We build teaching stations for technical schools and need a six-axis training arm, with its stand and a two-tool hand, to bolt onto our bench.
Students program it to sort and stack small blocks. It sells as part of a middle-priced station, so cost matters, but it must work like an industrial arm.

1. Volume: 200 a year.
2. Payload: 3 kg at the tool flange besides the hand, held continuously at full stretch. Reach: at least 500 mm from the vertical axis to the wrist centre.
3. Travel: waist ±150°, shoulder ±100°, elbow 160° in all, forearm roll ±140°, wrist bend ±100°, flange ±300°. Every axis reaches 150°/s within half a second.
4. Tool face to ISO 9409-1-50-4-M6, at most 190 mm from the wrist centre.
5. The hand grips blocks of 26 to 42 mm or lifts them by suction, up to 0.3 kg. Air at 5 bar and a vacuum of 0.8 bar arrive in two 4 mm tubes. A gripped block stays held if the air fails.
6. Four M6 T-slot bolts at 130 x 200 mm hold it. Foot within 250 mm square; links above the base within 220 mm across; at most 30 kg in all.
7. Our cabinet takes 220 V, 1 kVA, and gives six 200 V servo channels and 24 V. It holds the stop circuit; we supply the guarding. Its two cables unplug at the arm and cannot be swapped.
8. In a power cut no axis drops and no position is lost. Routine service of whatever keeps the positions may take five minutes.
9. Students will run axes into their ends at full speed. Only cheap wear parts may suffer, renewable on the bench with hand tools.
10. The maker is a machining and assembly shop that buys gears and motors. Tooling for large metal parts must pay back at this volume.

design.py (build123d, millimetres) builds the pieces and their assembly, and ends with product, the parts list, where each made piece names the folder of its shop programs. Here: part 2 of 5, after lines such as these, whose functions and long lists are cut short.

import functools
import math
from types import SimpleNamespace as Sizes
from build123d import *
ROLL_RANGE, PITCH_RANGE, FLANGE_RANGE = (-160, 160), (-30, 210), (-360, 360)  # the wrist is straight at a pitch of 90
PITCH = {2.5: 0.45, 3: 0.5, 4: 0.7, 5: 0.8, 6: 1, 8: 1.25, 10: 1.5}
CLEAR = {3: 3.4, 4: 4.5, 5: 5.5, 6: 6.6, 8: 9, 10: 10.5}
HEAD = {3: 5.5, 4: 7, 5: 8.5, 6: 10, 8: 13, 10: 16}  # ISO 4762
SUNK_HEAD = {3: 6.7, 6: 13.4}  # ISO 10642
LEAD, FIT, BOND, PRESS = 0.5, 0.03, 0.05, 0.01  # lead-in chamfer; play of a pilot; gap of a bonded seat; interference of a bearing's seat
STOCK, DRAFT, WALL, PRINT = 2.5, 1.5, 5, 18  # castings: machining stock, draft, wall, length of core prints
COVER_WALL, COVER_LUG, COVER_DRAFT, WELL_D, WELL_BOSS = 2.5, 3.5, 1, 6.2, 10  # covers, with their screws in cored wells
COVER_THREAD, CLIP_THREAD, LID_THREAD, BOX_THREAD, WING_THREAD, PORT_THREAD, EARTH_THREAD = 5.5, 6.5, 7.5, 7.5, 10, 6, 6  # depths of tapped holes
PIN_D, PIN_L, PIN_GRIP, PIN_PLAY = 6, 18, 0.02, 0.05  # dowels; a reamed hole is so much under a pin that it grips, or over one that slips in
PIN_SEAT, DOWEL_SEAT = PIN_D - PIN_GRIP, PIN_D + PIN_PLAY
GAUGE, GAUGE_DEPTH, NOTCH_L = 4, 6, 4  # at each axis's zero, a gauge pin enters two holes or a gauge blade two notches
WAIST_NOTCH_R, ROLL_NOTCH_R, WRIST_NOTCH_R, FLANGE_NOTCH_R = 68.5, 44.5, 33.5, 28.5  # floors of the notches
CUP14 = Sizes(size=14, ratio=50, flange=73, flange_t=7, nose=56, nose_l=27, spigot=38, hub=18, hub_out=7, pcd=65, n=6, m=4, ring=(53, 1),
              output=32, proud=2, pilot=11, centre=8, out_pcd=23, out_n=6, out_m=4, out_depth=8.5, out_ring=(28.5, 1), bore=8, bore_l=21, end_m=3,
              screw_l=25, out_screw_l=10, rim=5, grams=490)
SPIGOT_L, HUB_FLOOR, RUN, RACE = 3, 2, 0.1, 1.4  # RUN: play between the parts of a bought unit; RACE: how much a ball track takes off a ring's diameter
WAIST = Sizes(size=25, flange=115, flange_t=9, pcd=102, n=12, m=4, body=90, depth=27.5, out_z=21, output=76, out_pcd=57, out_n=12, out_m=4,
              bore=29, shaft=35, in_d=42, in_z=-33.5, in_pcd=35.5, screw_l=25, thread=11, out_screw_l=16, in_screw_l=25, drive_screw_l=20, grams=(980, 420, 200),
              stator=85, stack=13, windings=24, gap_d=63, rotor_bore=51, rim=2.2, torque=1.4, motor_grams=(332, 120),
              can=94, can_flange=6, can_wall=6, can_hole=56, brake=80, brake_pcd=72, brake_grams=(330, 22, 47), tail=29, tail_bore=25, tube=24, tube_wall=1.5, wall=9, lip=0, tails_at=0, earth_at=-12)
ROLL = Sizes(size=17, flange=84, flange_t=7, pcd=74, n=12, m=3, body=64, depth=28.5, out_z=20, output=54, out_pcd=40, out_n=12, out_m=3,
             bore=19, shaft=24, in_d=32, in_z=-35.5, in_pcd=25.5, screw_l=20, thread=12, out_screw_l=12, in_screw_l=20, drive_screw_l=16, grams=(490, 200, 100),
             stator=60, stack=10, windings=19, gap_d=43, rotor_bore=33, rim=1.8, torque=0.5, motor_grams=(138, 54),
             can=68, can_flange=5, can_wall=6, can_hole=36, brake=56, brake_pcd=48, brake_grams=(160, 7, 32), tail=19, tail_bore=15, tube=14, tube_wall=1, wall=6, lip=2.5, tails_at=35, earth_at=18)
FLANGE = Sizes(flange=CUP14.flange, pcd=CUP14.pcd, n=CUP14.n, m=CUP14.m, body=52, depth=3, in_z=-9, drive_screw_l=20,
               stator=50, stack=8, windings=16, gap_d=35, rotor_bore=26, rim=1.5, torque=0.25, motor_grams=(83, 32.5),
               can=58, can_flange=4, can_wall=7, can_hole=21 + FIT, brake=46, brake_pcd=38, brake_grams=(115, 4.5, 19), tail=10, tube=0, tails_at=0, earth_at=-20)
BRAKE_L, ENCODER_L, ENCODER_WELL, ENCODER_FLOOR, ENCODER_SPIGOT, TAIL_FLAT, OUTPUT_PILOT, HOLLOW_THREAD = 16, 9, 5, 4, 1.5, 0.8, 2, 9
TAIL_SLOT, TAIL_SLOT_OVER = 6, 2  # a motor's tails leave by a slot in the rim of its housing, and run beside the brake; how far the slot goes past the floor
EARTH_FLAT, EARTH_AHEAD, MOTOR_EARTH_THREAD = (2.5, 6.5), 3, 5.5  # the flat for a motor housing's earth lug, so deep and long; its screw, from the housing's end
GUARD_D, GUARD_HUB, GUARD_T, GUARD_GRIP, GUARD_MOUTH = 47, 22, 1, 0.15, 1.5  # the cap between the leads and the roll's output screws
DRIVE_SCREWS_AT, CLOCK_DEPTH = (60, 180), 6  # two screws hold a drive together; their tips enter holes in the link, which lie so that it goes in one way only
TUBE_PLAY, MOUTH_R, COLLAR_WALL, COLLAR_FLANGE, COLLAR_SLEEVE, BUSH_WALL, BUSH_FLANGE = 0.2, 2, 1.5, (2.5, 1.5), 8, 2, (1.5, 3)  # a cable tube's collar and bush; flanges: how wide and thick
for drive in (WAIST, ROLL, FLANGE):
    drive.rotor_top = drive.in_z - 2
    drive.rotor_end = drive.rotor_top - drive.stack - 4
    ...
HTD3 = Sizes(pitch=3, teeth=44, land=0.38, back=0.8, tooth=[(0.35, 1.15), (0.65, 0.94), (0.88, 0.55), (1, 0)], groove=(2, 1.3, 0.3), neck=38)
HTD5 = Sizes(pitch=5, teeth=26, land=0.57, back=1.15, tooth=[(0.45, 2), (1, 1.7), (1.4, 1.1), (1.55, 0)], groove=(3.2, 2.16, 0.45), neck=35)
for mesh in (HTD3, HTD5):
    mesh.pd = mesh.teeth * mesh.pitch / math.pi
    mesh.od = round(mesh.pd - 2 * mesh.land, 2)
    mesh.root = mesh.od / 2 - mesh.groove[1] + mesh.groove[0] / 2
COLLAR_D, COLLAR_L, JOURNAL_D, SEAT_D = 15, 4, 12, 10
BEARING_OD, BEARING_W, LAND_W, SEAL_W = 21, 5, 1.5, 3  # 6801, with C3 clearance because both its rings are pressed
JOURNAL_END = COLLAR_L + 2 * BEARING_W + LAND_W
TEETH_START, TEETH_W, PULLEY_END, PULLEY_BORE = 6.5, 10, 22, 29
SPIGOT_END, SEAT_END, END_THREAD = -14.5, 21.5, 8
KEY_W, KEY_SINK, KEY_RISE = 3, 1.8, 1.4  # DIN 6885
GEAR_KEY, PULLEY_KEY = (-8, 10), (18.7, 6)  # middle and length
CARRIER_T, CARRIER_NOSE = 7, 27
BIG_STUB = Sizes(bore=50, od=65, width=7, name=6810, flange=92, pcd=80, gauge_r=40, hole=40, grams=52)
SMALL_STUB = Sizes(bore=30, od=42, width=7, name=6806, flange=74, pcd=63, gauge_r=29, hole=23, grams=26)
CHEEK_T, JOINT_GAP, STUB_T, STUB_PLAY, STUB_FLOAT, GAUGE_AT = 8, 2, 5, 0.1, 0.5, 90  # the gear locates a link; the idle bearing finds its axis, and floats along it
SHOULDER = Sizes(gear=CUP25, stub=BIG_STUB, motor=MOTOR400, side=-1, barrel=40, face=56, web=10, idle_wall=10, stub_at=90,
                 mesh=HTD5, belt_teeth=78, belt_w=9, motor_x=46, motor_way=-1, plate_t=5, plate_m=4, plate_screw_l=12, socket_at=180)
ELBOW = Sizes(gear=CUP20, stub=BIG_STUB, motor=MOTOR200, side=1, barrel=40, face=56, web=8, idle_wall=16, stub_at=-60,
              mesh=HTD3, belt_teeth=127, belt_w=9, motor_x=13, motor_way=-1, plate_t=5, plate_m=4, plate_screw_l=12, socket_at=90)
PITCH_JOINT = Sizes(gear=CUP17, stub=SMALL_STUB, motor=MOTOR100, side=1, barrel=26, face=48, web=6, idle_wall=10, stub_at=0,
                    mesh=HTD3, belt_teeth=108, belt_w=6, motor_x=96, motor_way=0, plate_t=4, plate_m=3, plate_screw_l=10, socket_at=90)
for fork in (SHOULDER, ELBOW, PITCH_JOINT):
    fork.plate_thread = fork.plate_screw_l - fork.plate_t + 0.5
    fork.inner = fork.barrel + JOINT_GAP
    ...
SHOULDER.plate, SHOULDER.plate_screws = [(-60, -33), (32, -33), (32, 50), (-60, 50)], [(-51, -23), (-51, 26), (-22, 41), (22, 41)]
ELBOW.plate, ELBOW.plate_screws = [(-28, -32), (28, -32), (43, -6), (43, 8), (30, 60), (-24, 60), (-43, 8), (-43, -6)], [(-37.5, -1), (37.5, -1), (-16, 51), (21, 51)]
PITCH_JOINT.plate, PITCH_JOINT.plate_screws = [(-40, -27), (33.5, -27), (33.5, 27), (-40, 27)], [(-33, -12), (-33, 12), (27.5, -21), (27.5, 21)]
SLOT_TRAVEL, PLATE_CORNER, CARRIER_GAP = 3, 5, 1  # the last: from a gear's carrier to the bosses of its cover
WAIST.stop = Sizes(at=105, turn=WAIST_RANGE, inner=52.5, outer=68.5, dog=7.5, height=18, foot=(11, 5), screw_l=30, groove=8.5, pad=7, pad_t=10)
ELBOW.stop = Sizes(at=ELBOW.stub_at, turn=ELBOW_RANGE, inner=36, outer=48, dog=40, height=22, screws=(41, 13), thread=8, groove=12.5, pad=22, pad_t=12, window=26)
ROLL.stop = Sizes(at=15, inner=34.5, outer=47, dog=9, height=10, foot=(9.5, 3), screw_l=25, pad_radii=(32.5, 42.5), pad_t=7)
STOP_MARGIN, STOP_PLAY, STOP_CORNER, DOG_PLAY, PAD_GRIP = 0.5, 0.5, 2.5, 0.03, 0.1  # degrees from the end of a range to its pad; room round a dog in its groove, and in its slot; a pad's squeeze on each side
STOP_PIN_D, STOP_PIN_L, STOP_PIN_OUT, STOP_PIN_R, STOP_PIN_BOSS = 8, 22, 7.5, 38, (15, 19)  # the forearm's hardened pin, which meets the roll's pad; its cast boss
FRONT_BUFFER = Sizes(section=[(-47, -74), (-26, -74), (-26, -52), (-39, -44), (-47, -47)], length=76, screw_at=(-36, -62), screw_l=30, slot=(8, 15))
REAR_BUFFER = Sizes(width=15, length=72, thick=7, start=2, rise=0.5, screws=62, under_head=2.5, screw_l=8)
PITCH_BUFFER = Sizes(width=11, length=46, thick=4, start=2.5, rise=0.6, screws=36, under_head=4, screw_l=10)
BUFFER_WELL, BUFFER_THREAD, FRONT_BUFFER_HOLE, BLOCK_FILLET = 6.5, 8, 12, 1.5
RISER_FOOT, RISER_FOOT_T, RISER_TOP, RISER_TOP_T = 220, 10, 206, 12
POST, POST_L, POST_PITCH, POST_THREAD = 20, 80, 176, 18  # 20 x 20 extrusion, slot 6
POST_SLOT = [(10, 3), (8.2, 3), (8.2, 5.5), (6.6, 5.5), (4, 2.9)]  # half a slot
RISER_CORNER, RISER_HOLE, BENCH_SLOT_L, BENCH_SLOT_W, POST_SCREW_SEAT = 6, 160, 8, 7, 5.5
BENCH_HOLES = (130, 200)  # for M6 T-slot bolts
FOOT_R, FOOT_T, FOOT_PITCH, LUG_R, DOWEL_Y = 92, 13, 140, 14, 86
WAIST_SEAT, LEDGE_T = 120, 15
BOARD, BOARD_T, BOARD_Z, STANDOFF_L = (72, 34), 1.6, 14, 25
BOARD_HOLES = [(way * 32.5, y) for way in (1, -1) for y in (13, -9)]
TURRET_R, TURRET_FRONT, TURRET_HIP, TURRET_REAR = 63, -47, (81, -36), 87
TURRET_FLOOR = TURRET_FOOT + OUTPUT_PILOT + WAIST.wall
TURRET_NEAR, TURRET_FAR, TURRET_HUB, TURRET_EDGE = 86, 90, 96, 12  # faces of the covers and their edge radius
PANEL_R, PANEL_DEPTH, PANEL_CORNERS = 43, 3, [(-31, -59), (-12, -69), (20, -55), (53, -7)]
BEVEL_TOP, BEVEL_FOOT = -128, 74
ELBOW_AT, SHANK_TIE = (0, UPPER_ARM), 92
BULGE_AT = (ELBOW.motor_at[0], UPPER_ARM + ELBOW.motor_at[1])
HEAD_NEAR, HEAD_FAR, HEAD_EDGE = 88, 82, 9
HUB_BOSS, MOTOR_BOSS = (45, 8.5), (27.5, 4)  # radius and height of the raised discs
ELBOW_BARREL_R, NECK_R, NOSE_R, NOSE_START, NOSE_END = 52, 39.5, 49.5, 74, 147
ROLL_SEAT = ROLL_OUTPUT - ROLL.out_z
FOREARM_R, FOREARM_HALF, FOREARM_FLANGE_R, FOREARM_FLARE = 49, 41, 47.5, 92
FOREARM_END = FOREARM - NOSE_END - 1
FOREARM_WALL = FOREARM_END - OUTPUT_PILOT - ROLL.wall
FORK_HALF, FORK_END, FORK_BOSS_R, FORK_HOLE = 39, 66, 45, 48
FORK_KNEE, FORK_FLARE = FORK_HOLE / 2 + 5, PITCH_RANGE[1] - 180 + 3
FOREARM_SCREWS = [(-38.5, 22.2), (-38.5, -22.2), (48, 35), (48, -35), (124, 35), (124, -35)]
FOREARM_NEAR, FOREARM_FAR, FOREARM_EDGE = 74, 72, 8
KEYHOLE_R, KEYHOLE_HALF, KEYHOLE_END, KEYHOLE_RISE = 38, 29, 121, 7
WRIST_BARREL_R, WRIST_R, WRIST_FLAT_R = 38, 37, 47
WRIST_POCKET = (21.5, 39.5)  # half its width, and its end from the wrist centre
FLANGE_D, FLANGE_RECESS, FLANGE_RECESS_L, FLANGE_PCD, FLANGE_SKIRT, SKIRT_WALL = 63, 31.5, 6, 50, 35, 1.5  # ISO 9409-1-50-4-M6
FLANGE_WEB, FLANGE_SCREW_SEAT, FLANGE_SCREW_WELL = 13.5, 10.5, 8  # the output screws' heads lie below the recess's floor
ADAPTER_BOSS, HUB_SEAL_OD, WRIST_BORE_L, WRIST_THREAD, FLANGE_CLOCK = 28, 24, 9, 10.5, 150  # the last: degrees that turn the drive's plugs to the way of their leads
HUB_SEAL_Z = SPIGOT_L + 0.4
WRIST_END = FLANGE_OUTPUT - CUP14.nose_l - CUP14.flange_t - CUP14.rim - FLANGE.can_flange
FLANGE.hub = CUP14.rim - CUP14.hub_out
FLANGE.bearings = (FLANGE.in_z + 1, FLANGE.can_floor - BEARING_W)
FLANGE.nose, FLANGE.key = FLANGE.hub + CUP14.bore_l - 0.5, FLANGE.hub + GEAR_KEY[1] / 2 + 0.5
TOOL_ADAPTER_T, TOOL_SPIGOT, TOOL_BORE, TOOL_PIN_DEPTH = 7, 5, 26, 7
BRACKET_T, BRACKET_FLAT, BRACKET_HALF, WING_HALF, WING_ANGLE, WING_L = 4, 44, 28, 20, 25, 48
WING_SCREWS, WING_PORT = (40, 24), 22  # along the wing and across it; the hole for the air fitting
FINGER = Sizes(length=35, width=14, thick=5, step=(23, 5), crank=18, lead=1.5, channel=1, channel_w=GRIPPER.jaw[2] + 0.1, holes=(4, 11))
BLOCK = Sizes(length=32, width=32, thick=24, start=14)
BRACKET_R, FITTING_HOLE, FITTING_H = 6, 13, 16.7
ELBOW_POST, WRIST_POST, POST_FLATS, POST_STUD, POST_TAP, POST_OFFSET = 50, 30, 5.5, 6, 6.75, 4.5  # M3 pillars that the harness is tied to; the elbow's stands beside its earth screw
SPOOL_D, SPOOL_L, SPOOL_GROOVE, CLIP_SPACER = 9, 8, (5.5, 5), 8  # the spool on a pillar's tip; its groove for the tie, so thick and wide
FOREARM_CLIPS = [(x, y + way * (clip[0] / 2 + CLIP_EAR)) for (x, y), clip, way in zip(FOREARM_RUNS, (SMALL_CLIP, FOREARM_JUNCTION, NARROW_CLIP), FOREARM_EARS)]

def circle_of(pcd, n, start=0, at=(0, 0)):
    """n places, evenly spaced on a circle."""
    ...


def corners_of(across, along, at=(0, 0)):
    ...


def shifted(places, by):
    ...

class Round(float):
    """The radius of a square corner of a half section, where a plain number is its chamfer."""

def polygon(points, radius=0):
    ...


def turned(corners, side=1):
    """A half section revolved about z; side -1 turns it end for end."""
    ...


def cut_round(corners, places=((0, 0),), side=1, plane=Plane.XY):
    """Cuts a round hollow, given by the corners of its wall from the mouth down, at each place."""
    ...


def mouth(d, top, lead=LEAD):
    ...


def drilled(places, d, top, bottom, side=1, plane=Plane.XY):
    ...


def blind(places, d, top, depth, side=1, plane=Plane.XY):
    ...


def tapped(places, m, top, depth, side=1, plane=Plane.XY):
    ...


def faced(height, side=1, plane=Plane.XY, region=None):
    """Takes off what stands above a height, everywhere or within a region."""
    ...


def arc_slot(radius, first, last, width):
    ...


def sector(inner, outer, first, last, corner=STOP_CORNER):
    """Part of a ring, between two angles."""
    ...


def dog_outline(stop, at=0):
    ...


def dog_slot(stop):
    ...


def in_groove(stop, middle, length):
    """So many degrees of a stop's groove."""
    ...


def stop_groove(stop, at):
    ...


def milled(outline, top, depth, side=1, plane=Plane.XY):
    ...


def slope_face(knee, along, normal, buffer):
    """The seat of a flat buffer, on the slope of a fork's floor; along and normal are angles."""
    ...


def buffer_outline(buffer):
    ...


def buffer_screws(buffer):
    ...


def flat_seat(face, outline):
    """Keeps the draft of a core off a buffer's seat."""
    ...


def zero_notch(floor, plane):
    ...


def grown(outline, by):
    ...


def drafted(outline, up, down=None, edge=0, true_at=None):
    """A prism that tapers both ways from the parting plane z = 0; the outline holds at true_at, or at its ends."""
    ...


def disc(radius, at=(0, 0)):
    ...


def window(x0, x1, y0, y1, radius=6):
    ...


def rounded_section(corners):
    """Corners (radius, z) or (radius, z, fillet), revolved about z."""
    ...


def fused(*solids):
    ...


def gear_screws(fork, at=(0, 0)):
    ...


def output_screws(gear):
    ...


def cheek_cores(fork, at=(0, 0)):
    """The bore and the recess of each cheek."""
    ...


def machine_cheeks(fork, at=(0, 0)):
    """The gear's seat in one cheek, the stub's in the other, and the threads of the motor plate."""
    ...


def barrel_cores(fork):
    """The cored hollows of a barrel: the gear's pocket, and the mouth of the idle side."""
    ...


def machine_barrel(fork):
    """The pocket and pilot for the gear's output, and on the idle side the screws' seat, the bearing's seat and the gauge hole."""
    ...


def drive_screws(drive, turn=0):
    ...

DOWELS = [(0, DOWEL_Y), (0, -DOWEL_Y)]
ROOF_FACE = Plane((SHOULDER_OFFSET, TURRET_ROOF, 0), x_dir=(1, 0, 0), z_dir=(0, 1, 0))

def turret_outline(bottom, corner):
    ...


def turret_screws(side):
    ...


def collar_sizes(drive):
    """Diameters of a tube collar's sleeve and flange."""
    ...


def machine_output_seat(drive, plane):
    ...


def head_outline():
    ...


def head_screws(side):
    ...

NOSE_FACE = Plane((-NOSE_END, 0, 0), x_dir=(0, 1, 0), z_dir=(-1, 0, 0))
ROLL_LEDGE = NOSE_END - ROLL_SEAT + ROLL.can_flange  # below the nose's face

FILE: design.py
ROLL_DOG_DEPTH = NOSE_END - ROLL_SEAT - ROLL.flange_t + STOP_PLAY


def elbow_skin():
    step = NOSE_START - NOSE_END
    return fused(drafted(disc(ELBOW_BARREL_R), ELBOW.barrel + STOCK, edge=4),
                 NOSE_FACE * rounded_section([(0, STOCK), (NOSE_R, STOCK), (NOSE_R, step, 6.5), (NECK_R, step, 3), (NECK_R, 20 - NOSE_END), (0, 20 - NOSE_END)]))


def elbow_cores():
    step, well_r, bore_r = NOSE_START - NOSE_END + WALL, ROLL.flange / 2 + 1 - STOCK, ROLL.can / 2 - STOCK
    seat, boss_r = ELBOW.output - ELBOW.web - STOCK, ELBOW.gear.nose / 2 + 1 + 4.5
    with BuildPart() as room:
        add(NOSE_FACE * rounded_section([(0, PRINT + 8), (well_r, PRINT + 6), (well_r, STOCK - ROLL_LEDGE, 2.5), (bore_r, STOCK - ROLL_LEDGE), (bore_r, -ROLL_LEDGE - LEDGE_T), (NOSE_R - WALL, -ROLL_LEDGE - LEDGE_T, 4),
                                         (NOSE_R - WALL, step, 3), (NECK_R - WALL, step, 5), (NECK_R - WALL, boss_r - NOSE_END, 2), (0, boss_r - NOSE_END)]))
        add(Pos(Z=-10) * drafted(disc(ELBOW_BARREL_R - WALL - 0.5), 10 + seat, ELBOW.barrel - ELBOW.idle_wall - 10, edge=4))
        add(Pos(Z=-5) * drafted(window(-ELBOW_BARREL_R, -20, -30, 30, 4), 4 + seat, ELBOW.barrel - ELBOW.idle_wall - 5.5, edge=3))
    pocket, idle = barrel_cores(ELBOW)
    return [fused(room.part, idle), pocket]


def make_elbow_housing():
    with BuildPart() as housing:
        add(elbow_skin())
        add(elbow_cores(), mode=Mode.SUBTRACT)
        for side in (1, -1):
            faced(ELBOW.barrel, side, region=disc(ELBOW_BARREL_R + 3))
        machine_barrel(ELBOW)
        milled(stop_groove(ELBOW.stop, ELBOW.stop.at), ELBOW.barrel, ELBOW.stop.groove, -1)
        tapped([(-POST_OFFSET, 0)], 4, ELBOW.web - ELBOW.output, EARTH_THREAD, -1)  # earth of this link
        tapped([(POST_OFFSET, 0)], 3, ELBOW.web - ELBOW.output, POST_TAP, -1)  # harness post
        faced(0, plane=NOSE_FACE)
        zero_notch(ROLL_NOTCH_R, NOSE_FACE)
        # seat of the roll drive
        cut_round([*mouth(ROLL.flange + 2, 0), (ROLL.flange + 2, -ROLL_LEDGE), *mouth(ROLL.can, -ROLL_LEDGE, 0.3), (ROLL.can, -ROLL_LEDGE - LEDGE_T - 1)], plane=NOSE_FACE)
        tapped(circle_of(ROLL.pcd, ROLL.n), ROLL.m, -ROLL_LEDGE, ROLL.thread, plane=NOSE_FACE)
        blind(drive_screws(ROLL), CLEAR[3], -ROLL_LEDGE, CLOCK_DEPTH, plane=NOSE_FACE)
        milled(dog_slot(ROLL.stop), 0, ROLL_DOG_DEPTH, plane=NOSE_FACE)
    return housing.part


# ================================================================ forearm
REAR_FACE = Plane((FOREARM_END, 0, 0), x_dir=(0, 1, 0), z_dir=(1, 0, 0))
FORK_FACE = Plane((FORK_END, 0, 0), x_dir=(0, 1, 0), z_dir=(-1, 0, 0))
ROLL_PIN = circle_of(2 * STOP_PIN_R, 1, 180 - ROLL.stop.at)  # opposite the stop block
PITCH_SEATS = [slope_face((FORK_END, way * FORK_KNEE), way * (90 - FORK_FLARE), way * (180 - FORK_FLARE), PITCH_BUFFER) for way in (1, -1)]


def keyhole(radius, half, end, corner):
    with BuildSketch() as outline:
        Circle(radius)
        add(window(0, end, -half, half, 0))
        fillet([v for v in outline.vertices() if v.X > end - 1], corner)
        fillet([v for v in outline.vertices() if 0 < v.X < radius - 1 and abs(abs(v.Y) - half) < 0.01], 40)
    return outline.sketch


def forearm_outline():
    return keyhole(FOREARM_R, FOREARM_HALF, FOREARM_END - 3, FOREARM_EDGE + 2)


def forearm_gap():
    reach = FOREARM_R + PRINT
    half = [(FORK_END, FORK_KNEE), (FORK_END + (reach - FORK_KNEE) * math.tan(math.radians(FORK_FLARE)), reach), (-reach, reach)]
    return polygon(half + [(x, -y) for x, y in half[::-1]], 6)


def forearm_skin():
    flare = FOREARM_FLARE - FOREARM_END
    return fused(drafted(forearm_outline(), PITCH_JOINT.face + STOCK, true_at=PITCH_JOINT.face),
                 REAR_FACE * rounded_section([(0, STOCK), (FOREARM_FLANGE_R, STOCK), (FOREARM_FLANGE_R, -10, 30), (FOREARM_HALF - 1, flare), (0, flare)]))


def forearm_cores():
    x, reach, half = PITCH_JOINT.motor_x, PITCH_JOINT.face + PRINT, PITCH_JOINT.motor.side / 2 + 2
    with BuildPart() as gap:
        add(drafted(forearm_gap(), FORK_HALF, edge=3, true_at=0.1))
        for side in (1, -1):
            add(turned([(0, PITCH_JOINT.inner), (2 * FORK_BOSS_R, PITCH_JOINT.inner, 1), (2 * FORK_BOSS_R + 1, FORK_HALF + 1), (0, FORK_HALF + 1)], side), mode=Mode.SUBTRACT)
        for seat in PITCH_SEATS:
            flat_seat(seat, buffer_outline(PITCH_BUFFER))
    front, rear, top = FORK_END + WALL + 1, FOREARM_WALL - STOCK, FOREARM_HALF - WALL
    room = polygon([(front, -27), (front + 7, -top), (rear - 1, -top), (rear - 1, top), (front + 7, top), (front, 27)], 6)
    with BuildPart() as hollow:
        add(drafted(room, FORK_HALF, edge=4))
        cut_round([(STOP_PIN_BOSS[0], 0), (STOP_PIN_BOSS[0], -STOP_PIN_BOSS[1], Round(2)), (0, -STOP_PIN_BOSS[1])], ROLL_PIN, plane=REAR_FACE)
    return [fused(gap.part, hollow.part,
                  FORK_FACE * turned([(0, 3), (FORK_HOLE, 3), (FORK_HOLE, -10), (0, -10)]),
                  Pos(Z=30) * drafted(window(x - half - 1.5, x + half + 1.5, -half, half + 8, 5), reach - 30, 0, true_at=PITCH_JOINT.face - 30),
                  Pos(Z=-30) * drafted(window(x - half - 1.5, rear, -29, 30, 4), 0, reach - 30, true_at=0.1),
                  *cheek_cores(PITCH_JOINT))]


def wall_pocket():
    return window(FOREARM_WALL - 18, FOREARM_WALL, -31, 31, 8.5)


def make_forearm():
    with BuildPart() as forearm:
        add(forearm_skin())
        add(forearm_cores(), mode=Mode.SUBTRACT)
        for side in (1, -1):
            faced(PITCH_JOINT.face, side)
            tapped(FOREARM_SCREWS, 3, PITCH_JOINT.face, COVER_THREAD, side)
        machine_cheeks(PITCH_JOINT)
        tapped(FOREARM_CLIPS, 3, PITCH_JOINT.face, CLIP_THREAD, -1)  # harness clips
        for seat in PITCH_SEATS:
            drilled(buffer_screws(PITCH_BUFFER), 3, 0, -BUFFER_THREAD, plane=seat)
        # rear wall, on the roll gear's output
        extrude(Plane.XY.offset(FORK_HOLE / 2) * wall_pocket(), -80, mode=Mode.SUBTRACT)
        faced(0, plane=REAR_FACE)
        machine_output_seat(ROLL, REAR_FACE)
        blind(ROLL_PIN, STOP_PIN_D - PIN_GRIP, 0, STOP_PIN_L - STOP_PIN_OUT, plane=REAR_FACE)
        zero_notch(ROLL_NOTCH_R, REAR_FACE)
    return forearm.part


# ================================================================ wrist
WRIST_FACE = Plane((0, -WRIST_END, 0), x_dir=(1, 0, 0), z_dir=(0, -1, 0))


def wrist_skin():
    with BuildPart() as skin:
        add(WRIST_FACE * rounded_section([(0, STOCK), (WRIST_R, STOCK), (WRIST_R, 8 - WRIST_END), (0, 8 - WRIST_END)]))
        for side in (1, -1):
            add(turned([(0, PITCH_JOINT.barrel + STOCK), (2 * (WRIST_FLAT_R - STOCK), PITCH_JOINT.barrel + STOCK), (2 * (WRIST_FLAT_R - STOCK) + 1, WRIST_R + 1), (0, WRIST_R + 1)], side), mode=Mode.SUBTRACT)
        add(drafted(disc(WRIST_BARREL_R), PITCH_JOINT.barrel + STOCK - 0.5, edge=2))
    return skin.part


def wrist_cores():
    seat, (half, top) = PITCH_JOINT.output - PITCH_JOINT.web - STOCK, WRIST_POCKET
    bore_r, room_r = FLANGE.can / 2, WRIST_R - WALL + 0.5
    with BuildPart() as room:
        add(WRIST_FACE * rounded_section([(0, PRINT + 8), (bore_r - STOCK, PRINT + 6), (bore_r - STOCK, -5), (bore_r, -8), (bore_r, -15), (room_r, -19),
                                          (room_r, WRIST_FLAT_R + 13 - WRIST_END), (half - 1, WRIST_FLAT_R + 3 - WRIST_END), (0, WRIST_FLAT_R + 3 - WRIST_END)]))
        extrude(WRIST_FACE.offset(-24) * (disc(room_r - 0.5) & window(-room_r, room_r, -half, half, 0)), top - WRIST_END + 24)
        add(Pos(Z=-9) * drafted(disc(WRIST_BARREL_R - WALL - 1), 9 + seat, PITCH_JOINT.barrel - 19, edge=2))
        add(Pos(Z=-9) * drafted(window(-26, 26, -top - 8, 0, 5), 9 + seat - 0.5, PITCH_JOINT.barrel - 19.5, edge=2))
    pocket, idle = barrel_cores(PITCH_JOINT)
    return [fused(room.part, idle), pocket]


def make_wrist_housing():
    with BuildPart() as wrist:
        add(wrist_skin())
        add(wrist_cores(), mode=Mode.SUBTRACT)
        for side in (1, -1):
            faced(PITCH_JOINT.barrel, side, region=disc(WRIST_FLAT_R))
        machine_barrel(PITCH_JOINT)
        tapped([(0, 0)], 3, PITCH_JOINT.web - PITCH_JOINT.output, POST_TAP, -1)  # harness post
        faced(0, plane=WRIST_FACE)
        zero_notch(WRIST_NOTCH_R, WRIST_FACE)
        # seat of the flange drive
        cut_round([*mouth(FLANGE.can, 0, 0.3), (FLANGE.can, -WRIST_BORE_L)], plane=WRIST_FACE)
        tapped(flange_gear_screws(), CUP14.m, 0, WRIST_THREAD, plane=WRIST_FACE)
        blind(drive_screws(FLANGE, FLANGE_CLOCK), CLEAR[3], 0, CLOCK_DEPTH, plane=WRIST_FACE)
    return wrist.part


# ================================================================ covers
def pad(outline, start, end, side, edge, taper=COVER_DRAFT):
    """A prism from start to end on one side of the middle plane, with its outer edge rounded."""
    face = outline.face() if outline.face().normal_at().Z * side > 0 else -outline.face()
    with BuildPart() as prism:
        extrude(Pos(Z=side * start) * face, end - start, taper=taper)
        if edge:
            fillet(prism.faces().sort_by(Axis.Z)[-1 if side > 0 else 0].edges(), edge)
    return prism.part


def cover(outline, face, top, edge, side, screws, raised=(), sunk=(), over=None):
    """A shell on a link's side face. raised: (outline, height) of each boss; sunk: (cut outside, cut inside) of each hollow or bevel; over: the fork whose carrier its screw bosses make way for."""
    reach = top + 12
    flare = 2 * (reach - face) * math.tan(math.radians(0.7 * COVER_DRAFT))
    with BuildPart() as room:
        add(pad(grown(outline, -COVER_WALL), face - 1, top - COVER_WALL, side, edge - COVER_WALL))
        for shape, height in raised:
            add(pad(grown(shape, -COVER_WALL), top - COVER_WALL - 0.5, top + height - COVER_WALL, side, 0))
        for _, inside in sunk:
            add(inside, mode=Mode.SUBTRACT)
        cut_round([(WELL_BOSS + flare, reach), (WELL_BOSS, face - 2)], screws, side)
        if over:
            add(pad(disc(over.gear.flange / 2 + CARRIER_GAP), face - 1, over.rear + over.gear.rim + over.gear.m + CARRIER_GAP, side, 0))
    with BuildPart() as shell:
        add(pad(outline, face, top, side, edge))
        for shape, height in raised:
            add(pad(shape, top - 0.5, top + height, side, 2))
        for outside, _ in sunk:
            add(outside, mode=Mode.SUBTRACT)
        add(room.part, mode=Mode.SUBTRACT)
        cut_round([(WELL_D + flare, reach), (WELL_D, face + COVER_LUG), (CLEAR[3], face + COVER_LUG), (CLEAR[3], face)], screws, side)
    return shell.part


def turret_panel():
    with BuildSketch() as panel:
        ends = []
        for corner, way in ((PANEL_CORNERS[-1], 1), (PANEL_CORNERS[0], -1)):
            touch = math.atan2(corner[1], corner[0]) + way * math.acos(PANEL_R / math.hypot(*corner))
            ends.append((PANEL_R * math.cos(touch), PANEL_R * math.sin(touch)))
        with BuildLine():
            ThreePointArc(ends[0], (0, PANEL_R), ends[1])
            Polyline(ends[1], *PANEL_CORNERS, ends[0])
        make_face()
        fillet([v for v in panel.vertices() if (round(v.X), round(v.Y)) in PANEL_CORNERS], 10)
    return panel.sketch

def make_turret_cable_cover():
    slope = (TURRET_NEAR - BEVEL_FOOT) / (BEVEL_TOP - TURRET_FLOOR)
    panel = [pad(grown(turret_panel(), rim), -TURRET_NEAR - 0.5, wall + PANEL_DEPTH - TURRET_NEAR, -1, 0, 45) for rim, wall in ((1.5, 0), (5, COVER_WALL))]
    bevel = []
    for wall in (0, COVER_WALL):
        with BuildPart() as wedge:
            line = [(BEVEL_TOP + 20, TURRET_NEAR + 20 * slope - wall), (TURRET_FLOOR - 5, BEVEL_FOOT - 5 * slope - wall)]
            extrude(Plane.YZ * polygon([*line, (line[1][0], line[0][1] + 1), (line[0][0], line[0][1] + 1)]), 100, both=True)
        bevel.append(wedge.part)
    return cover(turret_outline(TURRET_FLOOR + 0.5, TURRET_EDGE + 1), SHOULDER.face, TURRET_NEAR, TURRET_EDGE, 1, turret_screws(1), sunk=[panel, bevel])


def make_turret_belt_cover():
    return cover(turret_outline(TURRET_FLOOR + 0.5, TURRET_EDGE + 1), SHOULDER.face, TURRET_FAR, TURRET_EDGE, -1, turret_screws(-1), [(disc(PANEL_R), TURRET_HUB - TURRET_FAR)], over=SHOULDER)


def make_upper_arm_belt_cover():
    return cover(head_outline(), ELBOW.face, HEAD_NEAR, HEAD_EDGE, 1, head_screws(1), [(disc(HUB_BOSS[0], ELBOW_AT), HUB_BOSS[1]), (disc(MOTOR_BOSS[0], BULGE_AT), MOTOR_BOSS[1])])


def make_upper_arm_cable_cover():
    return cover(head_outline(), ELBOW.face, HEAD_FAR, HEAD_EDGE, -1, head_screws(-1), [(disc(HUB_BOSS[0], ELBOW_AT), MOTOR_BOSS[1]), (disc(MOTOR_BOSS[0], BULGE_AT), MOTOR_BOSS[1])])


def forearm_panel():
    return keyhole(KEYHOLE_R, KEYHOLE_HALF, KEYHOLE_END, 22)


def make_forearm_belt_cover():
    return cover(forearm_outline(), PITCH_JOINT.face, FOREARM_NEAR, FOREARM_EDGE, 1, FOREARM_SCREWS, [(forearm_panel(), KEYHOLE_RISE)], over=PITCH_JOINT)


def make_forearm_cable_cover():
    return cover(forearm_outline(), PITCH_JOINT.face, FOREARM_FAR, FOREARM_EDGE, -1, FOREARM_SCREWS, [(forearm_panel(), MOTOR_BOSS[1])])


# ================================================================ turned pieces of the belt stages
def carrier_section(gear):
    hub, boss, step = gear.hub_out, gear.hub + 11, gear.pcd - HEAD[gear.m] - 2
    first, land, seat = hub + COLLAR_L + BEARING_W, BEARING_OD - 2.5, BEARING_OD - PRESS
    outside = [(gear.flange, 0, LEAD), (gear.flange, gear.rim, LEAD), *([(step, gear.rim), (step, CARRIER_T, LEAD)] if gear.rim < CARRIER_T else []),
               (boss, CARRIER_T), (boss, hub + TEETH_START - 1, LEAD), (CARRIER_NOSE, hub + TEETH_START - 1), (CARRIER_NOSE, hub + JOURNAL_END, LEAD)]
    pulley_side = [(seat, hub + JOURNAL_END, 0.3), (seat, first + LAND_W), (land, first + LAND_W)]
    gear_side = [(land, first), (seat, first), (seat, hub + 0.5, 0.3), (gear.hub + 3, hub + 0.5), (gear.hub + 3, SPIGOT_L + 0.2), (gear.spigot, SPIGOT_L + 0.2), (gear.spigot, 0, 0.3)]
    return outside + pulley_side + gear_side


def carrier(fork):
    """Shuts the gear's input side, and carries the input shaft's two bearings and its seal."""
    with BuildPart() as body:
        add(turned(carrier_section(fork.gear)))
        drilled(gear_screws(fork), CLEAR[fork.gear.m], CARRIER_T, 0)
    return body.part


def make_shoulder_carrier():
    return carrier(SHOULDER)


def make_elbow_carrier():
    return carrier(ELBOW)


def make_pitch_carrier():
    return carrier(PITCH_JOINT)


def input_shaft_section():
    seat, journal = SEAT_D - 0.02, JOURNAL_D + PRESS
    return [(0, SPIGOT_END), (seat, SPIGOT_END, LEAD), (seat, 0), (COLLAR_D, 0, LEAD), (COLLAR_D, COLLAR_L), (journal, COLLAR_L), (journal, JOURNAL_END, 0.3), (seat, JOURNAL_END), (seat, SEAT_END, LEAD), (0, SEAT_END)]


def keyways():
    """Centres of each keyway's two ends; the pulley's runs out at the end of the shaft."""
    return [(GEAR_KEY[0] - (GEAR_KEY[1] - KEY_W) / 2, GEAR_KEY[0] + (GEAR_KEY[1] - KEY_W) / 2), (PULLEY_KEY[0] - (PULLEY_KEY[1] - KEY_W) / 2, SEAT_END + 1)]


def make_input_shaft():
    with BuildPart() as shaft:
        add(turned(input_shaft_section()))
        tapped([(0, 0)], 4, SEAT_END, END_THREAD)
        tapped([(0, 0)], 4, -SPIGOT_END, END_THREAD, -1)
        with BuildSketch(Plane.YZ.offset(SEAT_D / 2 - KEY_SINK)):
            for first, last in keyways():
                SlotCenterPoint((0, (first + last) / 2), (0, last), KEY_W)
        extrude(amount=KEY_SINK, mode=Mode.SUBTRACT)
    return shaft.part


def input_pulley_section(mesh):
    teeth_end = TEETH_START + TEETH_W
    return [(PULLEY_BORE, TEETH_START, 0.3), (mesh.od, TEETH_START, 0.3), (mesh.od, teeth_end), (mesh.neck, teeth_end), (mesh.neck, PULLEY_END, 1),
            (SEAT_D, PULLEY_END, 0.3), (SEAT_D, JOURNAL_END), (PULLEY_BORE, JOURNAL_END)]


def tooth_gap(mesh):
    """One side of the gap that lies on the x axis: where its tip radius leaves the pulley's outside, and where that meets its round root."""
    width, _, tip = mesh.groove
    reach, apart = mesh.od / 2 - tip, width / 2 + tip
    x = (reach**2 - apart**2 + mesh.root**2) / (2 * mesh.root)
    centre, root = Vector(x, math.sqrt(reach**2 - x**2)), Vector(mesh.root, 0)
    return centre * (mesh.od / 2 / reach), root + (centre - root) * (width / 2 / apart)


def tooth_gaps(mesh):
    (width, _, tip), (top, flank) = mesh.groove, tooth_gap(mesh)
    with BuildSketch() as gap:
        with BuildLine():
            side = [RadiusArc(top, flank, tip), Line(top, top * 1.05)]
            mirror(side, Plane.XZ)
            ThreePointArc(flank, (mesh.root - width / 2, 0), (flank.X, -flank.Y))
            Line(top * 1.05, Vector(top.X, -top.Y) * 1.05)
        make_face()
    with BuildSketch() as gaps:
        with PolarLocations(0, mesh.teeth):
            add(gap.sketch)
    return gaps.sketch


def input_pulley(mesh):
    """Cup-shaped, so that the belt pulls between the two bearings."""
    with BuildPart() as pulley:
        add(turned(input_pulley_section(mesh)))
        extrude(Plane.XY.offset(TEETH_START) * tooth_gaps(mesh), TEETH_W, dir=(0, 0, 1), mode=Mode.SUBTRACT)
        with BuildSketch(Plane.XY.offset(JOURNAL_END)):  # relief: only the boss touches the bearing's inner ring
            Circle(PULLEY_BORE / 2)
            Circle(COLLAR_D / 2, mode=Mode.SUBTRACT)
        extrude(amount=0.5, mode=Mode.SUBTRACT)
        extrude(Plane.XY.offset(JOURNAL_END) * window(0, SEAT_D / 2 + KEY_RISE, -KEY_W / 2, KEY_W / 2, 0), PULLEY_END - JOURNAL_END, mode=Mode.SUBTRACT)
    return pulley.part


def make_input_pulley():
    return input_pulley(HTD3)


def make_shoulder_input_pulley():
    return input_pulley(HTD5)


def stub_section(stub):
    pilot, shoulder, seat, neck = stub.od + 1 - STUB_PLAY, stub.bore + 3.5, stub.bore - FIT, STUB_FLOAT - CHEEK_T - JOINT_GAP
    return [(stub.hole, 1 - CHEEK_T), (stub.od - 7, 3 - CHEEK_T), (stub.od - 7, STUB_T, 1), (stub.flange, STUB_T, LEAD), (stub.flange, 0), (pilot, 0), (pilot, -CHEEK_T, LEAD), (shoulder, -CHEEK_T), (shoulder, neck),
            (seat, neck), (seat, neck - stub.width - 2 * STUB_FLOAT, LEAD), (stub.hole, neck - stub.width - 2 * STUB_FLOAT, 1)]


def hollow_stub(stub, more_screws=()):
    """Carries the idle side of a fork; the harness passes through it."""
    with BuildPart() as body:
        add(turned(stub_section(stub)))
        drilled([*circle_of(stub.pcd, 4, 45), *more_screws], CLEAR[4], STUB_T, 0)
        drilled(circle_of(2 * stub.gauge_r, 1, GAUGE_AT), CLEAR[GAUGE], STUB_T, 0)
    return body.part


def dog_screws():
    radius, angle = ELBOW.stop.screws
    return [circle_of(2 * radius, 1, way * angle)[0] for way in (1, -1)]


def make_big_stub():  # at the elbow its flange carries the stop dog
    return hollow_stub(BIG_STUB, dog_screws())


def make_small_stub():
    return hollow_stub(SMALL_STUB)


def motor_screws(motor):
    return circle_of(motor.pcd, motor.n, 45)


def slot_angle(fork):
    return math.degrees(math.atan2(fork.motor_at[1], fork.motor_at[0]))


def motor_plate_blank(fork):
    with BuildSketch() as blank:
        add(polygon(fork.plate, PLATE_CORNER))
        Circle(fork.motor.pilot / 2 + 0.1, mode=Mode.SUBTRACT)
        with Locations(*fork.plate_screws):
            SlotCenterToCenter(SLOT_TRAVEL, CLEAR[fork.plate_m], slot_angle(fork), mode=Mode.SUBTRACT)
    return blank.sketch


def motor_plate(fork):
    """It slides with the motor, along the belt, to tension it."""
    with BuildPart() as plate:
        extrude(motor_plate_blank(fork), fork.plate_t)
        drilled(motor_screws(fork.motor), fork.motor.m, fork.plate_t, 0)
    return plate.part


def make_shoulder_motor_plate():
    return motor_plate(SHOULDER)


def make_elbow_motor_plate():
    return motor_plate(ELBOW)


def make_pitch_motor_plate():
    return motor_plate(PITCH_JOINT)


# ================================================================ stops
def pad_outline(stop):
    return grown(in_groove(stop, 0, stop.pad), PAD_GRIP)


def stop_pad(outline, thickness):
    with BuildPart() as block:
        extrude(outline, thickness, dir=(0, 0, 1))
    return block.part


def make_waist_stop_pad():
    return stop_pad(pad_outline(WAIST.stop), WAIST.stop.pad_t)


def make_elbow_stop_pad():
    return stop_pad(pad_outline(ELBOW.stop), ELBOW.stop.pad_t)


def roll_pad_outline():
    half = 180 - ROLL_RANGE[1] - STOP_MARGIN - math.degrees(math.asin(STOP_PIN_D / 2 / STOP_PIN_R))
    with BuildSketch() as outline:
        add(sector(*ROLL.stop.pad_radii, -half, half, 0))
        add(grown(dog_outline(ROLL.stop), -PAD_GRIP), mode=Mode.SUBTRACT)
    return outline.sketch


def make_roll_stop_pad():
    """Straddles the block's dog, and is shut in by the gear, the block's foot and the forearm."""
    return stop_pad(roll_pad_outline(), ROLL.stop.pad_t)


def make_elbow_stop_dog():
    """Hangs from the stub's flange, through a slot of the cheek that takes its load; z is 0 at the flange."""
    with BuildPart() as dog:
        extrude(dog_outline(ELBOW.stop), ELBOW.stop.height, dir=(0, 0, -1))
        tapped(dog_screws(), 4, 0, ELBOW.stop.thread)
    return dog.part


def stop_block_outline(drive):
    stop = drive.stop
    with BuildSketch() as outline:
        add(arc_slot(drive.pcd / 2, -180 / drive.n, 180 / drive.n, stop.foot[0]))
        add(dog_outline(stop))
        fillet([v for v in outline.vertices() if abs(math.hypot(v.X, v.Y) - (drive.pcd + stop.foot[0]) / 2) < 0.01 and abs(v.Y) < stop.foot[0] / 2], BLOCK_FILLET)
    return outline.sketch


def stop_block_screws(drive):
    return circle_of(drive.pcd, drive.n, -180 / drive.n)[:2]


def stop_block(drive, hole):
    """Its foot lies on the gear's flange, under two of its screws. The dog's outer end is a key in the link's wall, which takes the load off them."""
    with BuildPart() as block:
        extrude(stop_block_outline(drive), drive.stop.foot[1], dir=(0, 0, 1))
        extrude(dog_outline(drive.stop), drive.stop.height, dir=(0, 0, 1))
        cut_round(hole, stop_block_screws(drive))
    return block.part


def sunk_hole(m, top, bottom, wider=0):
    return [(SUNK_HEAD[m] + wider, top), (CLEAR[m], top + (CLEAR[m] - SUNK_HEAD[m] - wider) / 2), (CLEAR[m], bottom)]


def make_waist_stop_block():
    return stop_block(WAIST, [(CLEAR[WAIST.m], WAIST.stop.foot[1]), (CLEAR[WAIST.m], 0)])


def make_roll_stop_block():  # the pin passes over its countersunk screws
    return stop_block(ROLL, sunk_hole(ROLL.m, ROLL.stop.foot[1], 0))


def make_front_buffer():
    """Stands across the turret's fork, between two screws that bottom in it. The slot in its foot grips the air tubes."""
    half, (width, height) = FRONT_BUFFER.length / 2, FRONT_BUFFER.slot
    with BuildPart() as buffer:
        extrude(polygon(FRONT_BUFFER.section), half, both=True)
        milled(polygon(corners_of(4 * TURRET_R, width)), 0, height, -1, ROOF_FACE)
        for side in (1, -1):
            blind([FRONT_BUFFER.screw_at], 5 + PIN_PLAY, half, FRONT_BUFFER_HOLE, side)
    return buffer.part


def flat_buffer(sizes):
    with BuildPart() as buffer:
        extrude(buffer_outline(sizes), sizes.thick, dir=(0, 0, 1))
        drilled(buffer_screws(sizes), CLEAR[3], sizes.thick, 0)
        if sizes.under_head < sizes.thick:
            drilled(buffer_screws(sizes), BUFFER_WELL, sizes.thick, sizes.under_head)
    return buffer.part


def make_rear_buffer():
    return flat_buffer(REAR_BUFFER)


def make_pitch_buffer():
    return flat_buffer(PITCH_BUFFER)


# ================================================================ pieces of the in-line drives
def rotor_shaft_section(drive):
    shoulder, seat, tail = drive.rotor_bore + 2 * drive.rim, drive.rotor_bore - BOND, drive.tail - BOND
    return [(drive.in_d, drive.in_z + 2, 0.3), (shoulder, drive.in_z + 2, 0.3), (shoulder, drive.rotor_top), (seat, drive.rotor_top), (seat, drive.rotor_end, LEAD), (tail, drive.rotor_end),
            (tail, drive.tail_end, LEAD), (drive.tail_bore, drive.tail_end, 0.3), (drive.tail_bore, drive.in_z, 0.3), (drive.in_d, drive.in_z)]


def rotor_screws(drive):
    return circle_of(drive.in_pcd, 6, 30)


def tail_flat(drive):
    extrude(Plane.XY.offset(drive.tail_end) * window(drive.tail / 2 - TAIL_FLAT, drive.tail, -10, 10, 0), drive.can_end - drive.tail_end, mode=Mode.SUBTRACT)


def rotor_shaft(drive):
    """Sits on the gear's input. The brake's hub and the encoder's ring are set on the flat of its tail."""
    with BuildPart() as shaft:
        add(turned(rotor_shaft_section(drive)))
        drilled(rotor_screws(drive), CLEAR[3], drive.in_z, drive.rotor_end)
        tail_flat(drive)
    return shaft.part


def make_waist_rotor_shaft():
    return rotor_shaft(WAIST)


def make_roll_rotor_shaft():
    return rotor_shaft(ROLL)


def motor_housing_section(drive):
    pilot, rear, step, seat = drive.can - FIT, drive.rear, -drive.depth - 4, drive.stator + BOND
    return [(drive.body, 0, 0.3), (drive.flange, 0, LEAD), (drive.flange, -drive.can_flange, LEAD), (pilot, -drive.can_flange), (pilot, step, LEAD), (rear, step), (rear, drive.can_end, LEAD),
            (drive.can_hole, drive.can_end, 0.3), (drive.can_hole, drive.can_floor), (drive.stator - 3, drive.can_floor), (drive.stator - 3, drive.stack_end), (seat, drive.stack_end),
            (seat, -drive.depth - 0.5, LEAD), (drive.body, -drive.depth - 0.5)]


def brake_screws(drive):
    return circle_of(drive.brake_pcd, 3, 60)


def tail_slot(drive):
    """The middle of the slot for the motor's tails, from outside the rim."""
    return [circle_of(2 * radius, 1, drive.tails_at)[0] for radius in (drive.rear / 2 + TAIL_SLOT, drive.tails_r)]


def earth_face(drive):
    """The flat for the earth lug, about its screw; x points to the rear."""
    out = Vector(*circle_of(2, 1, drive.earth_at)[0])
    return Plane(out * (drive.rear / 2 - EARTH_FLAT[0]) + Vector(0, 0, drive.can_end + EARTH_AHEAD), x_dir=(0, 0, -1), z_dir=out)


def motor_housing(drive):
    """Holds the stator, and the brake and encoder behind it; the gear's screws pass through its flange."""
    with BuildPart() as housing:
        add(turned(motor_housing_section(drive)))
        drilled(circle_of(drive.pcd, drive.n), CLEAR[drive.m], 0, -drive.can_flange)
        drilled(drive_screws(drive), 3, 0, -drive.can_flange)
        drilled(brake_screws(drive), 3, drive.can_floor, drive.can_end)
        outside, inside = map(Vector, tail_slot(drive))
        with BuildSketch(Plane.XY.offset(drive.can_end)):
            SlotCenterPoint((outside + inside) / 2, inside, TAIL_SLOT)
        extrude(amount=drive.can_wall + TAIL_SLOT_OVER, mode=Mode.SUBTRACT)
        faced(0, plane=earth_face(drive), region=window(EARTH_AHEAD - EARTH_FLAT[1], EARTH_FLAT[1], -drive.rear / 2, drive.rear / 2, 0))
        tapped([(0, 0)], 3, 0, MOTOR_EARTH_THREAD, plane=earth_face(drive))
    return housing.part


def make_waist_motor_housing():
    return motor_housing(WAIST)


def make_roll_motor_housing():
    return motor_housing(ROLL)


def tube_ends(drive):
    return drive.encoder_end, drive.out_z + drive.wall + drive.lip - MOUTH_R - 0.5


def cable_tube(drive):
    """Keeps the harness off the fast shaft. It is bonded in its collar, and its far end runs in a bush."""
    low, high = tube_ends(drive)
    with BuildPart() as tube:
        with BuildSketch(Plane.XY.offset(low)):
            Circle(drive.tube / 2)
            Circle(drive.tube / 2 - drive.tube_wall, mode=Mode.SUBTRACT)
        extrude(amount=high - low)
    return tube.part


def make_waist_cable_tube():
    return cable_tube(WAIST)


def make_roll_cable_tube():
    return cable_tube(ROLL)


def tube_collar_section(drive):
    """Its flange is trapped between the gear's output and the link; the leads leave over its rounded mouth."""
    (sleeve, flange), way, seat = collar_sizes(drive), drive.tube - 2 * drive.tube_wall, drive.tube + BOND
    low, face, back, shoulder, top = drive.out_z - COLLAR_SLEEVE, drive.out_z, drive.out_z + COLLAR_FLANGE[1], tube_ends(drive)[1], drive.out_z + drive.wall + drive.lip
    return [(seat, low, 0.3), (sleeve - BOND, low, 0.3), (sleeve - BOND, face), (flange, face, 0.3), (flange, back, 0.3), (sleeve - BOND, back), (sleeve - BOND, top, 0.3),
            (way, top, Round(MOUTH_R)), (way, shoulder), (seat, shoulder)]


def make_waist_tube_collar():
    return turned(tube_collar_section(WAIST))


def make_roll_tube_collar():
    return turned(tube_collar_section(ROLL))


def lead_guard_section():
    """Pressed on the lip of the roll's collar, over the heads of the output screws."""
    seat, low = collar_sizes(ROLL)[0] - GUARD_GRIP, ROLL.out_z + ROLL.wall
    under = low + ROLL.out_m + RUN
    return [(seat, low, 0.3), (GUARD_HUB, low, 0.3), (GUARD_HUB, under), (GUARD_D, under), (GUARD_D, under + GUARD_T, 0.3), (seat, under + GUARD_T, Round(GUARD_MOUTH))]


def make_roll_lead_guard():
    return turned(lead_guard_section())


def spool_section():
    return [(CLEAR[3], 0), (SPOOL_D, 0), (SPOOL_D, SPOOL_L, LEAD), (CLEAR[3], SPOOL_L)]


def make_tie_spool():
    """Screwed on a harness post; the tie lies between its flanges."""
    core, width = SPOOL_GROOVE
    with BuildPart() as spool:
        add(turned(spool_section()))
        add(Pos(Z=(SPOOL_L - width) / 2) * make_ring(core, SPOOL_D + 1, width), mode=Mode.SUBTRACT)
    return spool.part


def tube_bush_section(drive):
    """Pressed into the encoder's case. Its lip hides the tube's end, and the leads enter over its rounded mouth."""
    seat, run, way = drive.tube + 2 * BUSH_WALL + 0.1, drive.tube + TUBE_PLAY, drive.tube - 2 * drive.tube_wall
    flange, face = drive.tube + 2 * (BUSH_WALL + BUSH_FLANGE[0]), drive.encoder_end
    low, lip, top = face - BUSH_FLANGE[1], face - 0.5, face + ENCODER_FLOOR
    return [(way, low, Round(MOUTH_R)), (flange, low, LEAD), (flange, face), (seat, face), (seat, top, 0.3), (run, top, LEAD), (run, lip), (way, lip)]


def make_waist_tube_bush():
    return turned(tube_bush_section(WAIST))


def make_roll_tube_bush():
    return turned(tube_bush_section(ROLL))


# ================================================================ flange drive
def motor_adapter_section():
    """z is 0 at the gear's rear face."""
    rim, pilot, seat, land = CUP14.rim, FLANGE.body - FIT, BEARING_OD - PRESS, BEARING_OD - 2
    top, spigot = rim - FLANGE.bearings[0], rim + FLANGE.depth
    return [(CUP14.spigot, 0, 0.3), (CUP14.flange, 0, LEAD), (CUP14.flange, rim, LEAD), (pilot, rim), (pilot, spigot, 0.3), (ADAPTER_BOSS, spigot), (ADAPTER_BOSS, top, LEAD),
            (seat, top, 0.3), (seat, top - BEARING_W), (land, top - BEARING_W), (land, HUB_SEAL_Z + SEAL_W), (HUB_SEAL_OD, HUB_SEAL_Z + SEAL_W),
            (HUB_SEAL_OD, SPIGOT_L + 0.2, 0.3), (CUP14.spigot, SPIGOT_L + 0.2)]


def flange_gear_screws():
    return circle_of(CUP14.pcd, CUP14.n, 180 / CUP14.n)


def make_motor_adapter():
    """Shuts the gear's input side, and carries the hub's seal and the bearing that locates the rotor."""
    with BuildPart() as adapter:
        add(turned(motor_adapter_section()))
        drilled(flange_gear_screws(), CLEAR[CUP14.m], CUP14.rim, 0)
        drilled(drive_screws(FLANGE, FLANGE_CLOCK), CLEAR[3], CUP14.rim, 0)
    return adapter.part


def make_flange_motor_housing():  # the rotor's rear bearing finds its place in the floor, and is bonded there
    return motor_housing(FLANGE)


def flange_rotor_shaft_section():
    drive, nose, journal, tail = FLANGE, CUP14.bore - 0.02, JOURNAL_D + PRESS, FLANGE.tail - BOND
    shoulder, seat, (front, rear) = drive.rotor_bore + 2 * drive.rim, drive.rotor_bore - BOND, drive.bearings
    return [(0, drive.nose), (nose, drive.nose, LEAD), (nose, drive.hub), (journal, drive.hub, 0.3), (journal, front), (COLLAR_D, front), (COLLAR_D, drive.in_z), (shoulder, drive.in_z, 0.3),
            (shoulder, drive.rotor_top), (seat, drive.rotor_top), (seat, drive.rotor_end, LEAD), (COLLAR_D, drive.rotor_end), (COLLAR_D, rear + BEARING_W), (journal, rear + BEARING_W),
            (journal, drive.can_end, 0.3), (tail, drive.can_end), (tail, drive.tail_end, LEAD), (0, drive.tail_end)]


def flange_keyway():
    with BuildSketch() as keyway:
        with Locations((0, FLANGE.key)):
            SlotOverall(GEAR_KEY[1], KEY_W, 90)
    return keyway.sketch


def make_flange_rotor_shaft():  # keyed and screwed in the wave generator
    with BuildPart() as shaft:
        add(turned(flange_rotor_shaft_section()))
        tapped([(0, 0)], CUP14.end_m, FLANGE.nose, END_THREAD)
        extrude(Plane.YZ.offset(CUP14.bore / 2 - KEY_SINK) * flange_keyway(), KEY_SINK, mode=Mode.SUBTRACT)
        tail_flat(FLANGE)
    return shaft.part


def tool_flange_section():
    """z is 0 at the tool face; the skirt covers the gear's nose."""
    pilot_top, skirt = FLANGE_WEB + CUP14.proud - 0.5, FLANGE_D - 2 * SKIRT_WALL
    return [(FLANGE_RECESS, 0, LEAD), (FLANGE_D, 0, 1), (FLANGE_D, FLANGE_SKIRT, 0.3), (skirt, FLANGE_SKIRT, 0.3), (skirt, pilot_top), (CUP14.output, pilot_top, 0.3),
            (CUP14.output, FLANGE_WEB), (0, FLANGE_WEB), (0, FLANGE_RECESS_L), (FLANGE_RECESS, FLANGE_RECESS_L)]


def tool_screws():
    return circle_of(FLANGE_PCD, 4, 45)


def make_tool_flange():  # ISO 9409-1-50-4-M6
    with BuildPart() as flange:
        add(turned(tool_flange_section()))
        drilled(output_screws(CUP14), CLEAR[CUP14.out_m], FLANGE_WEB, FLANGE_SCREW_SEAT)
        drilled(output_screws(CUP14), FLANGE_SCREW_WELL, FLANGE_SCREW_SEAT, FLANGE_RECESS_L)
        drilled(tool_screws(), 6, FLANGE_WEB + CUP14.proud, 0)
        drilled([(FLANGE_PCD / 2, 0)], PIN_D, FLANGE_WEB + CUP14.proud, 0)  # 6 H7, left open for a tool's pin
        zero_notch(FLANGE_NOTCH_R, Plane.XY.rotated((180, 0, 0)))
    return flange.part


# ================================================================ hand
WING = Pos(BRACKET_FLAT, 0, -BRACKET_R) * Rot(0, WING_ANGLE, 0) * Pos(0, 0, BRACKET_R)  # underside of a wing, where its bend ends
WING_HOLES = [(WING_SCREWS[0], way * WING_SCREWS[1] / 2) for way in (1, -1)]


def tool_adapter_section():
    spigot = FLANGE_RECESS - FIT
    return [(TOOL_BORE, TOOL_SPIGOT, LEAD), (spigot, TOOL_SPIGOT, LEAD), (spigot, 0), (FLANGE_D, 0, LEAD), (FLANGE_D, -TOOL_ADAPTER_T, LEAD), (TOOL_BORE, -TOOL_ADAPTER_T, LEAD)]


def make_tool_adapter():  # ISO 9409-1-50-4-M6
    with BuildPart() as adapter:
        add(turned(tool_adapter_section()))
        drilled(tool_screws(), CLEAR[6], 0, -TOOL_ADAPTER_T)
        drilled([(FLANGE_PCD / 2, 0)], PIN_SEAT, 0, -TOOL_ADAPTER_T)
    return adapter.part


def bracket_middle():
    """One end of the bracket's middle, from its widest to the bend."""
    return [(FLANGE_PCD / 2 - 3, -BRACKET_HALF), (BRACKET_FLAT - 5, -WING_HALF), (BRACKET_FLAT, -WING_HALF)]


def wing_holes():
    return [*[(at, CLEAR[4]) for at in WING_HOLES], ((WING_PORT, 0), FITTING_HOLE)]


def bracket_holes():
    return [*[(at, CLEAR[6]) for at in tool_screws()], ((FLANGE_PCD / 2, 0), PIN_D + 0.3)]


def make_tool_bracket():
    with BuildPart() as wing:
        with BuildSketch(Plane(WING)):
            add(window(0, WING_L, -WING_HALF, WING_HALF, 0))
            for at, d in wing_holes():
                add(disc(d / 2, at), mode=Mode.SUBTRACT)
        extrude(amount=BRACKET_T)
        fillet(wing.edges().filter_by(Axis((0, 0, 0), Plane(WING).z_dir)).group_by(Axis.X)[-1], PLATE_CORNER)
        revolve(Plane.YZ.offset(BRACKET_FLAT) * window(-WING_HALF, WING_HALF, 0, BRACKET_T, 0), Axis((BRACKET_FLAT, 0, -BRACKET_R), (0, 1, 0)), WING_ANGLE)
    end = bracket_middle() + [(x, -y) for x, y in bracket_middle()[::-1]]
    with BuildPart() as bracket:
        with BuildSketch():
            add(polygon(end + [(-x, -y) for x, y in end]))
            for at, d in bracket_holes():
                add(disc(d / 2, at), mode=Mode.SUBTRACT)
        extrude(amount=BRACKET_T)
        add([wing.part, Rot(0, 0, 180) * wing.part])
    return bracket.part


def finger_outline():
    return window(0, FINGER.length, -FINGER.width / 2, FINGER.width / 2, 2)


def finger_leads():
    """The edges of the two gripping faces that meet the work first."""
    return [(FINGER.step[0], FINGER.thick), (FINGER.length, FINGER.thick - FINGER.step[1])]

def make_finger():
    """Its channel sits on the gripper's jaw, and centres round work. The inner faces take work of 23 to 35 mm, the tips, which step outward, blocks of 33 to 45."""
    (start, step), half = FINGER.step, FINGER.width
    with BuildPart() as finger:
        extrude(Plane.XY.offset(-step) * finger_outline(), step + FINGER.thick, dir=(0, 0, 1))
        faced(FINGER.thick - step, region=window(start, 2 * FINGER.length, -half, half, 0))
        faced(0, -1, region=window(-1, FINGER.crank, -half, half, 0))
        faced(FINGER.thick - FINGER.channel, region=window(-1, FINGER.length, -FINGER.channel_w / 2, FINGER.channel_w / 2, 0))
        for x, z in finger_leads():
            extrude(Plane.XZ * polygon([(x - FINGER.lead, z), (x, z - FINGER.lead), (x, z)]), half, both=True, mode=Mode.SUBTRACT)
        drilled([(x, 0) for x in FINGER.holes], CLEAR[3], FINGER.thick, 0)
    return finger.part


CUP_FACE = Plane((BLOCK.start + BLOCK.length, 0, -BLOCK.thick / 2), x_dir=(0, 1, 0), z_dir=(1, 0, 0))
CUP_PASSAGE, PORT_PASSAGE = BLOCK.start + BLOCK.length - WING_PORT, BLOCK.thick / 2 + 3


def block_outline():
    return window(BLOCK.start, BLOCK.start + BLOCK.length, -BLOCK.width / 2, BLOCK.width / 2, 2)


def make_suction_block():
    with BuildPart() as block:
        extrude(block_outline(), BLOCK.thick, dir=(0, 0, -1))
        tapped(WING_HOLES, 4, 0, WING_THREAD)
        # two ports, drilled on until they meet
        tapped([(WING_PORT, 0)], 5, 0, PORT_THREAD)
        blind([(WING_PORT, 0)], 5 - PITCH[5], 0, PORT_PASSAGE)
        tapped([(0, 0)], 5, 0, PORT_THREAD, plane=CUP_FACE)
        blind([(0, 0)], 5 - PITCH[5], 0, CUP_PASSAGE, plane=CUP_FACE)
    return block.part


# ================================================================ riser
def make_riser_foot():
    with BuildPart() as foot:
        with BuildSketch():
            RectangleRounded(RISER_FOOT, RISER_FOOT, RISER_CORNER)
            with Locations(*corners_of(*BENCH_HOLES)):
                SlotCenterToCenter(BENCH_SLOT_L, BENCH_SLOT_W, mode=Mode.SUBTRACT)
        extrude(amount=RISER_FOOT_T)
        cut_round(sunk_hole(6, 0, -RISER_FOOT_T, 0.6), corners_of(POST_PITCH, POST_PITCH), -1)
    return foot.part


def make_riser_top():
    with BuildPart() as top:
        with BuildSketch():
            RectangleRounded(RISER_TOP, RISER_TOP, RISER_CORNER)
            Circle(RISER_HOLE / 2, mode=Mode.SUBTRACT)  # the base's lid comes down through it
        extrude(amount=RISER_TOP_T)
        cut_round([(HEAD[6] + 1, RISER_TOP_T), (HEAD[6] + 1, POST_SCREW_SEAT), (CLEAR[6], POST_SCREW_SEAT), (CLEAR[6], 0)], corners_of(POST_PITCH, POST_PITCH))
        drilled(corners_of(FOOT_PITCH, FOOT_PITCH), 10, RISER_TOP_T, 0)
        drilled(DOWELS, PIN_SEAT, RISER_TOP_T, 0)
    return top.part


def post_section():
    side = [*[(x, -y) for x, y in POST_SLOT], *POST_SLOT[::-1], (POST / 2, POST / 2)]
    return [corner for k in range(4) for corner in [((x, y), (-y, x), (-x, -y), (y, -x))[k] for x, y in side]]


def make_riser_post():
    with BuildPart() as post:
        extrude(polygon(post_section()), POST_L, dir=(0, 0, 1))
        drilled([(0, 0)], 6 - PITCH[6], POST_L, 0)
        drilled([(0, 0)], 6, POST_THREAD, 0)
        drilled([(0, 0)], 6, POST_L, POST_L - POST_THREAD)
    return post.part


# ================================================================ sheet pieces and board of the base
STANDOFFS = shifted(BOARD_HOLES, (0, BOARD_Z))
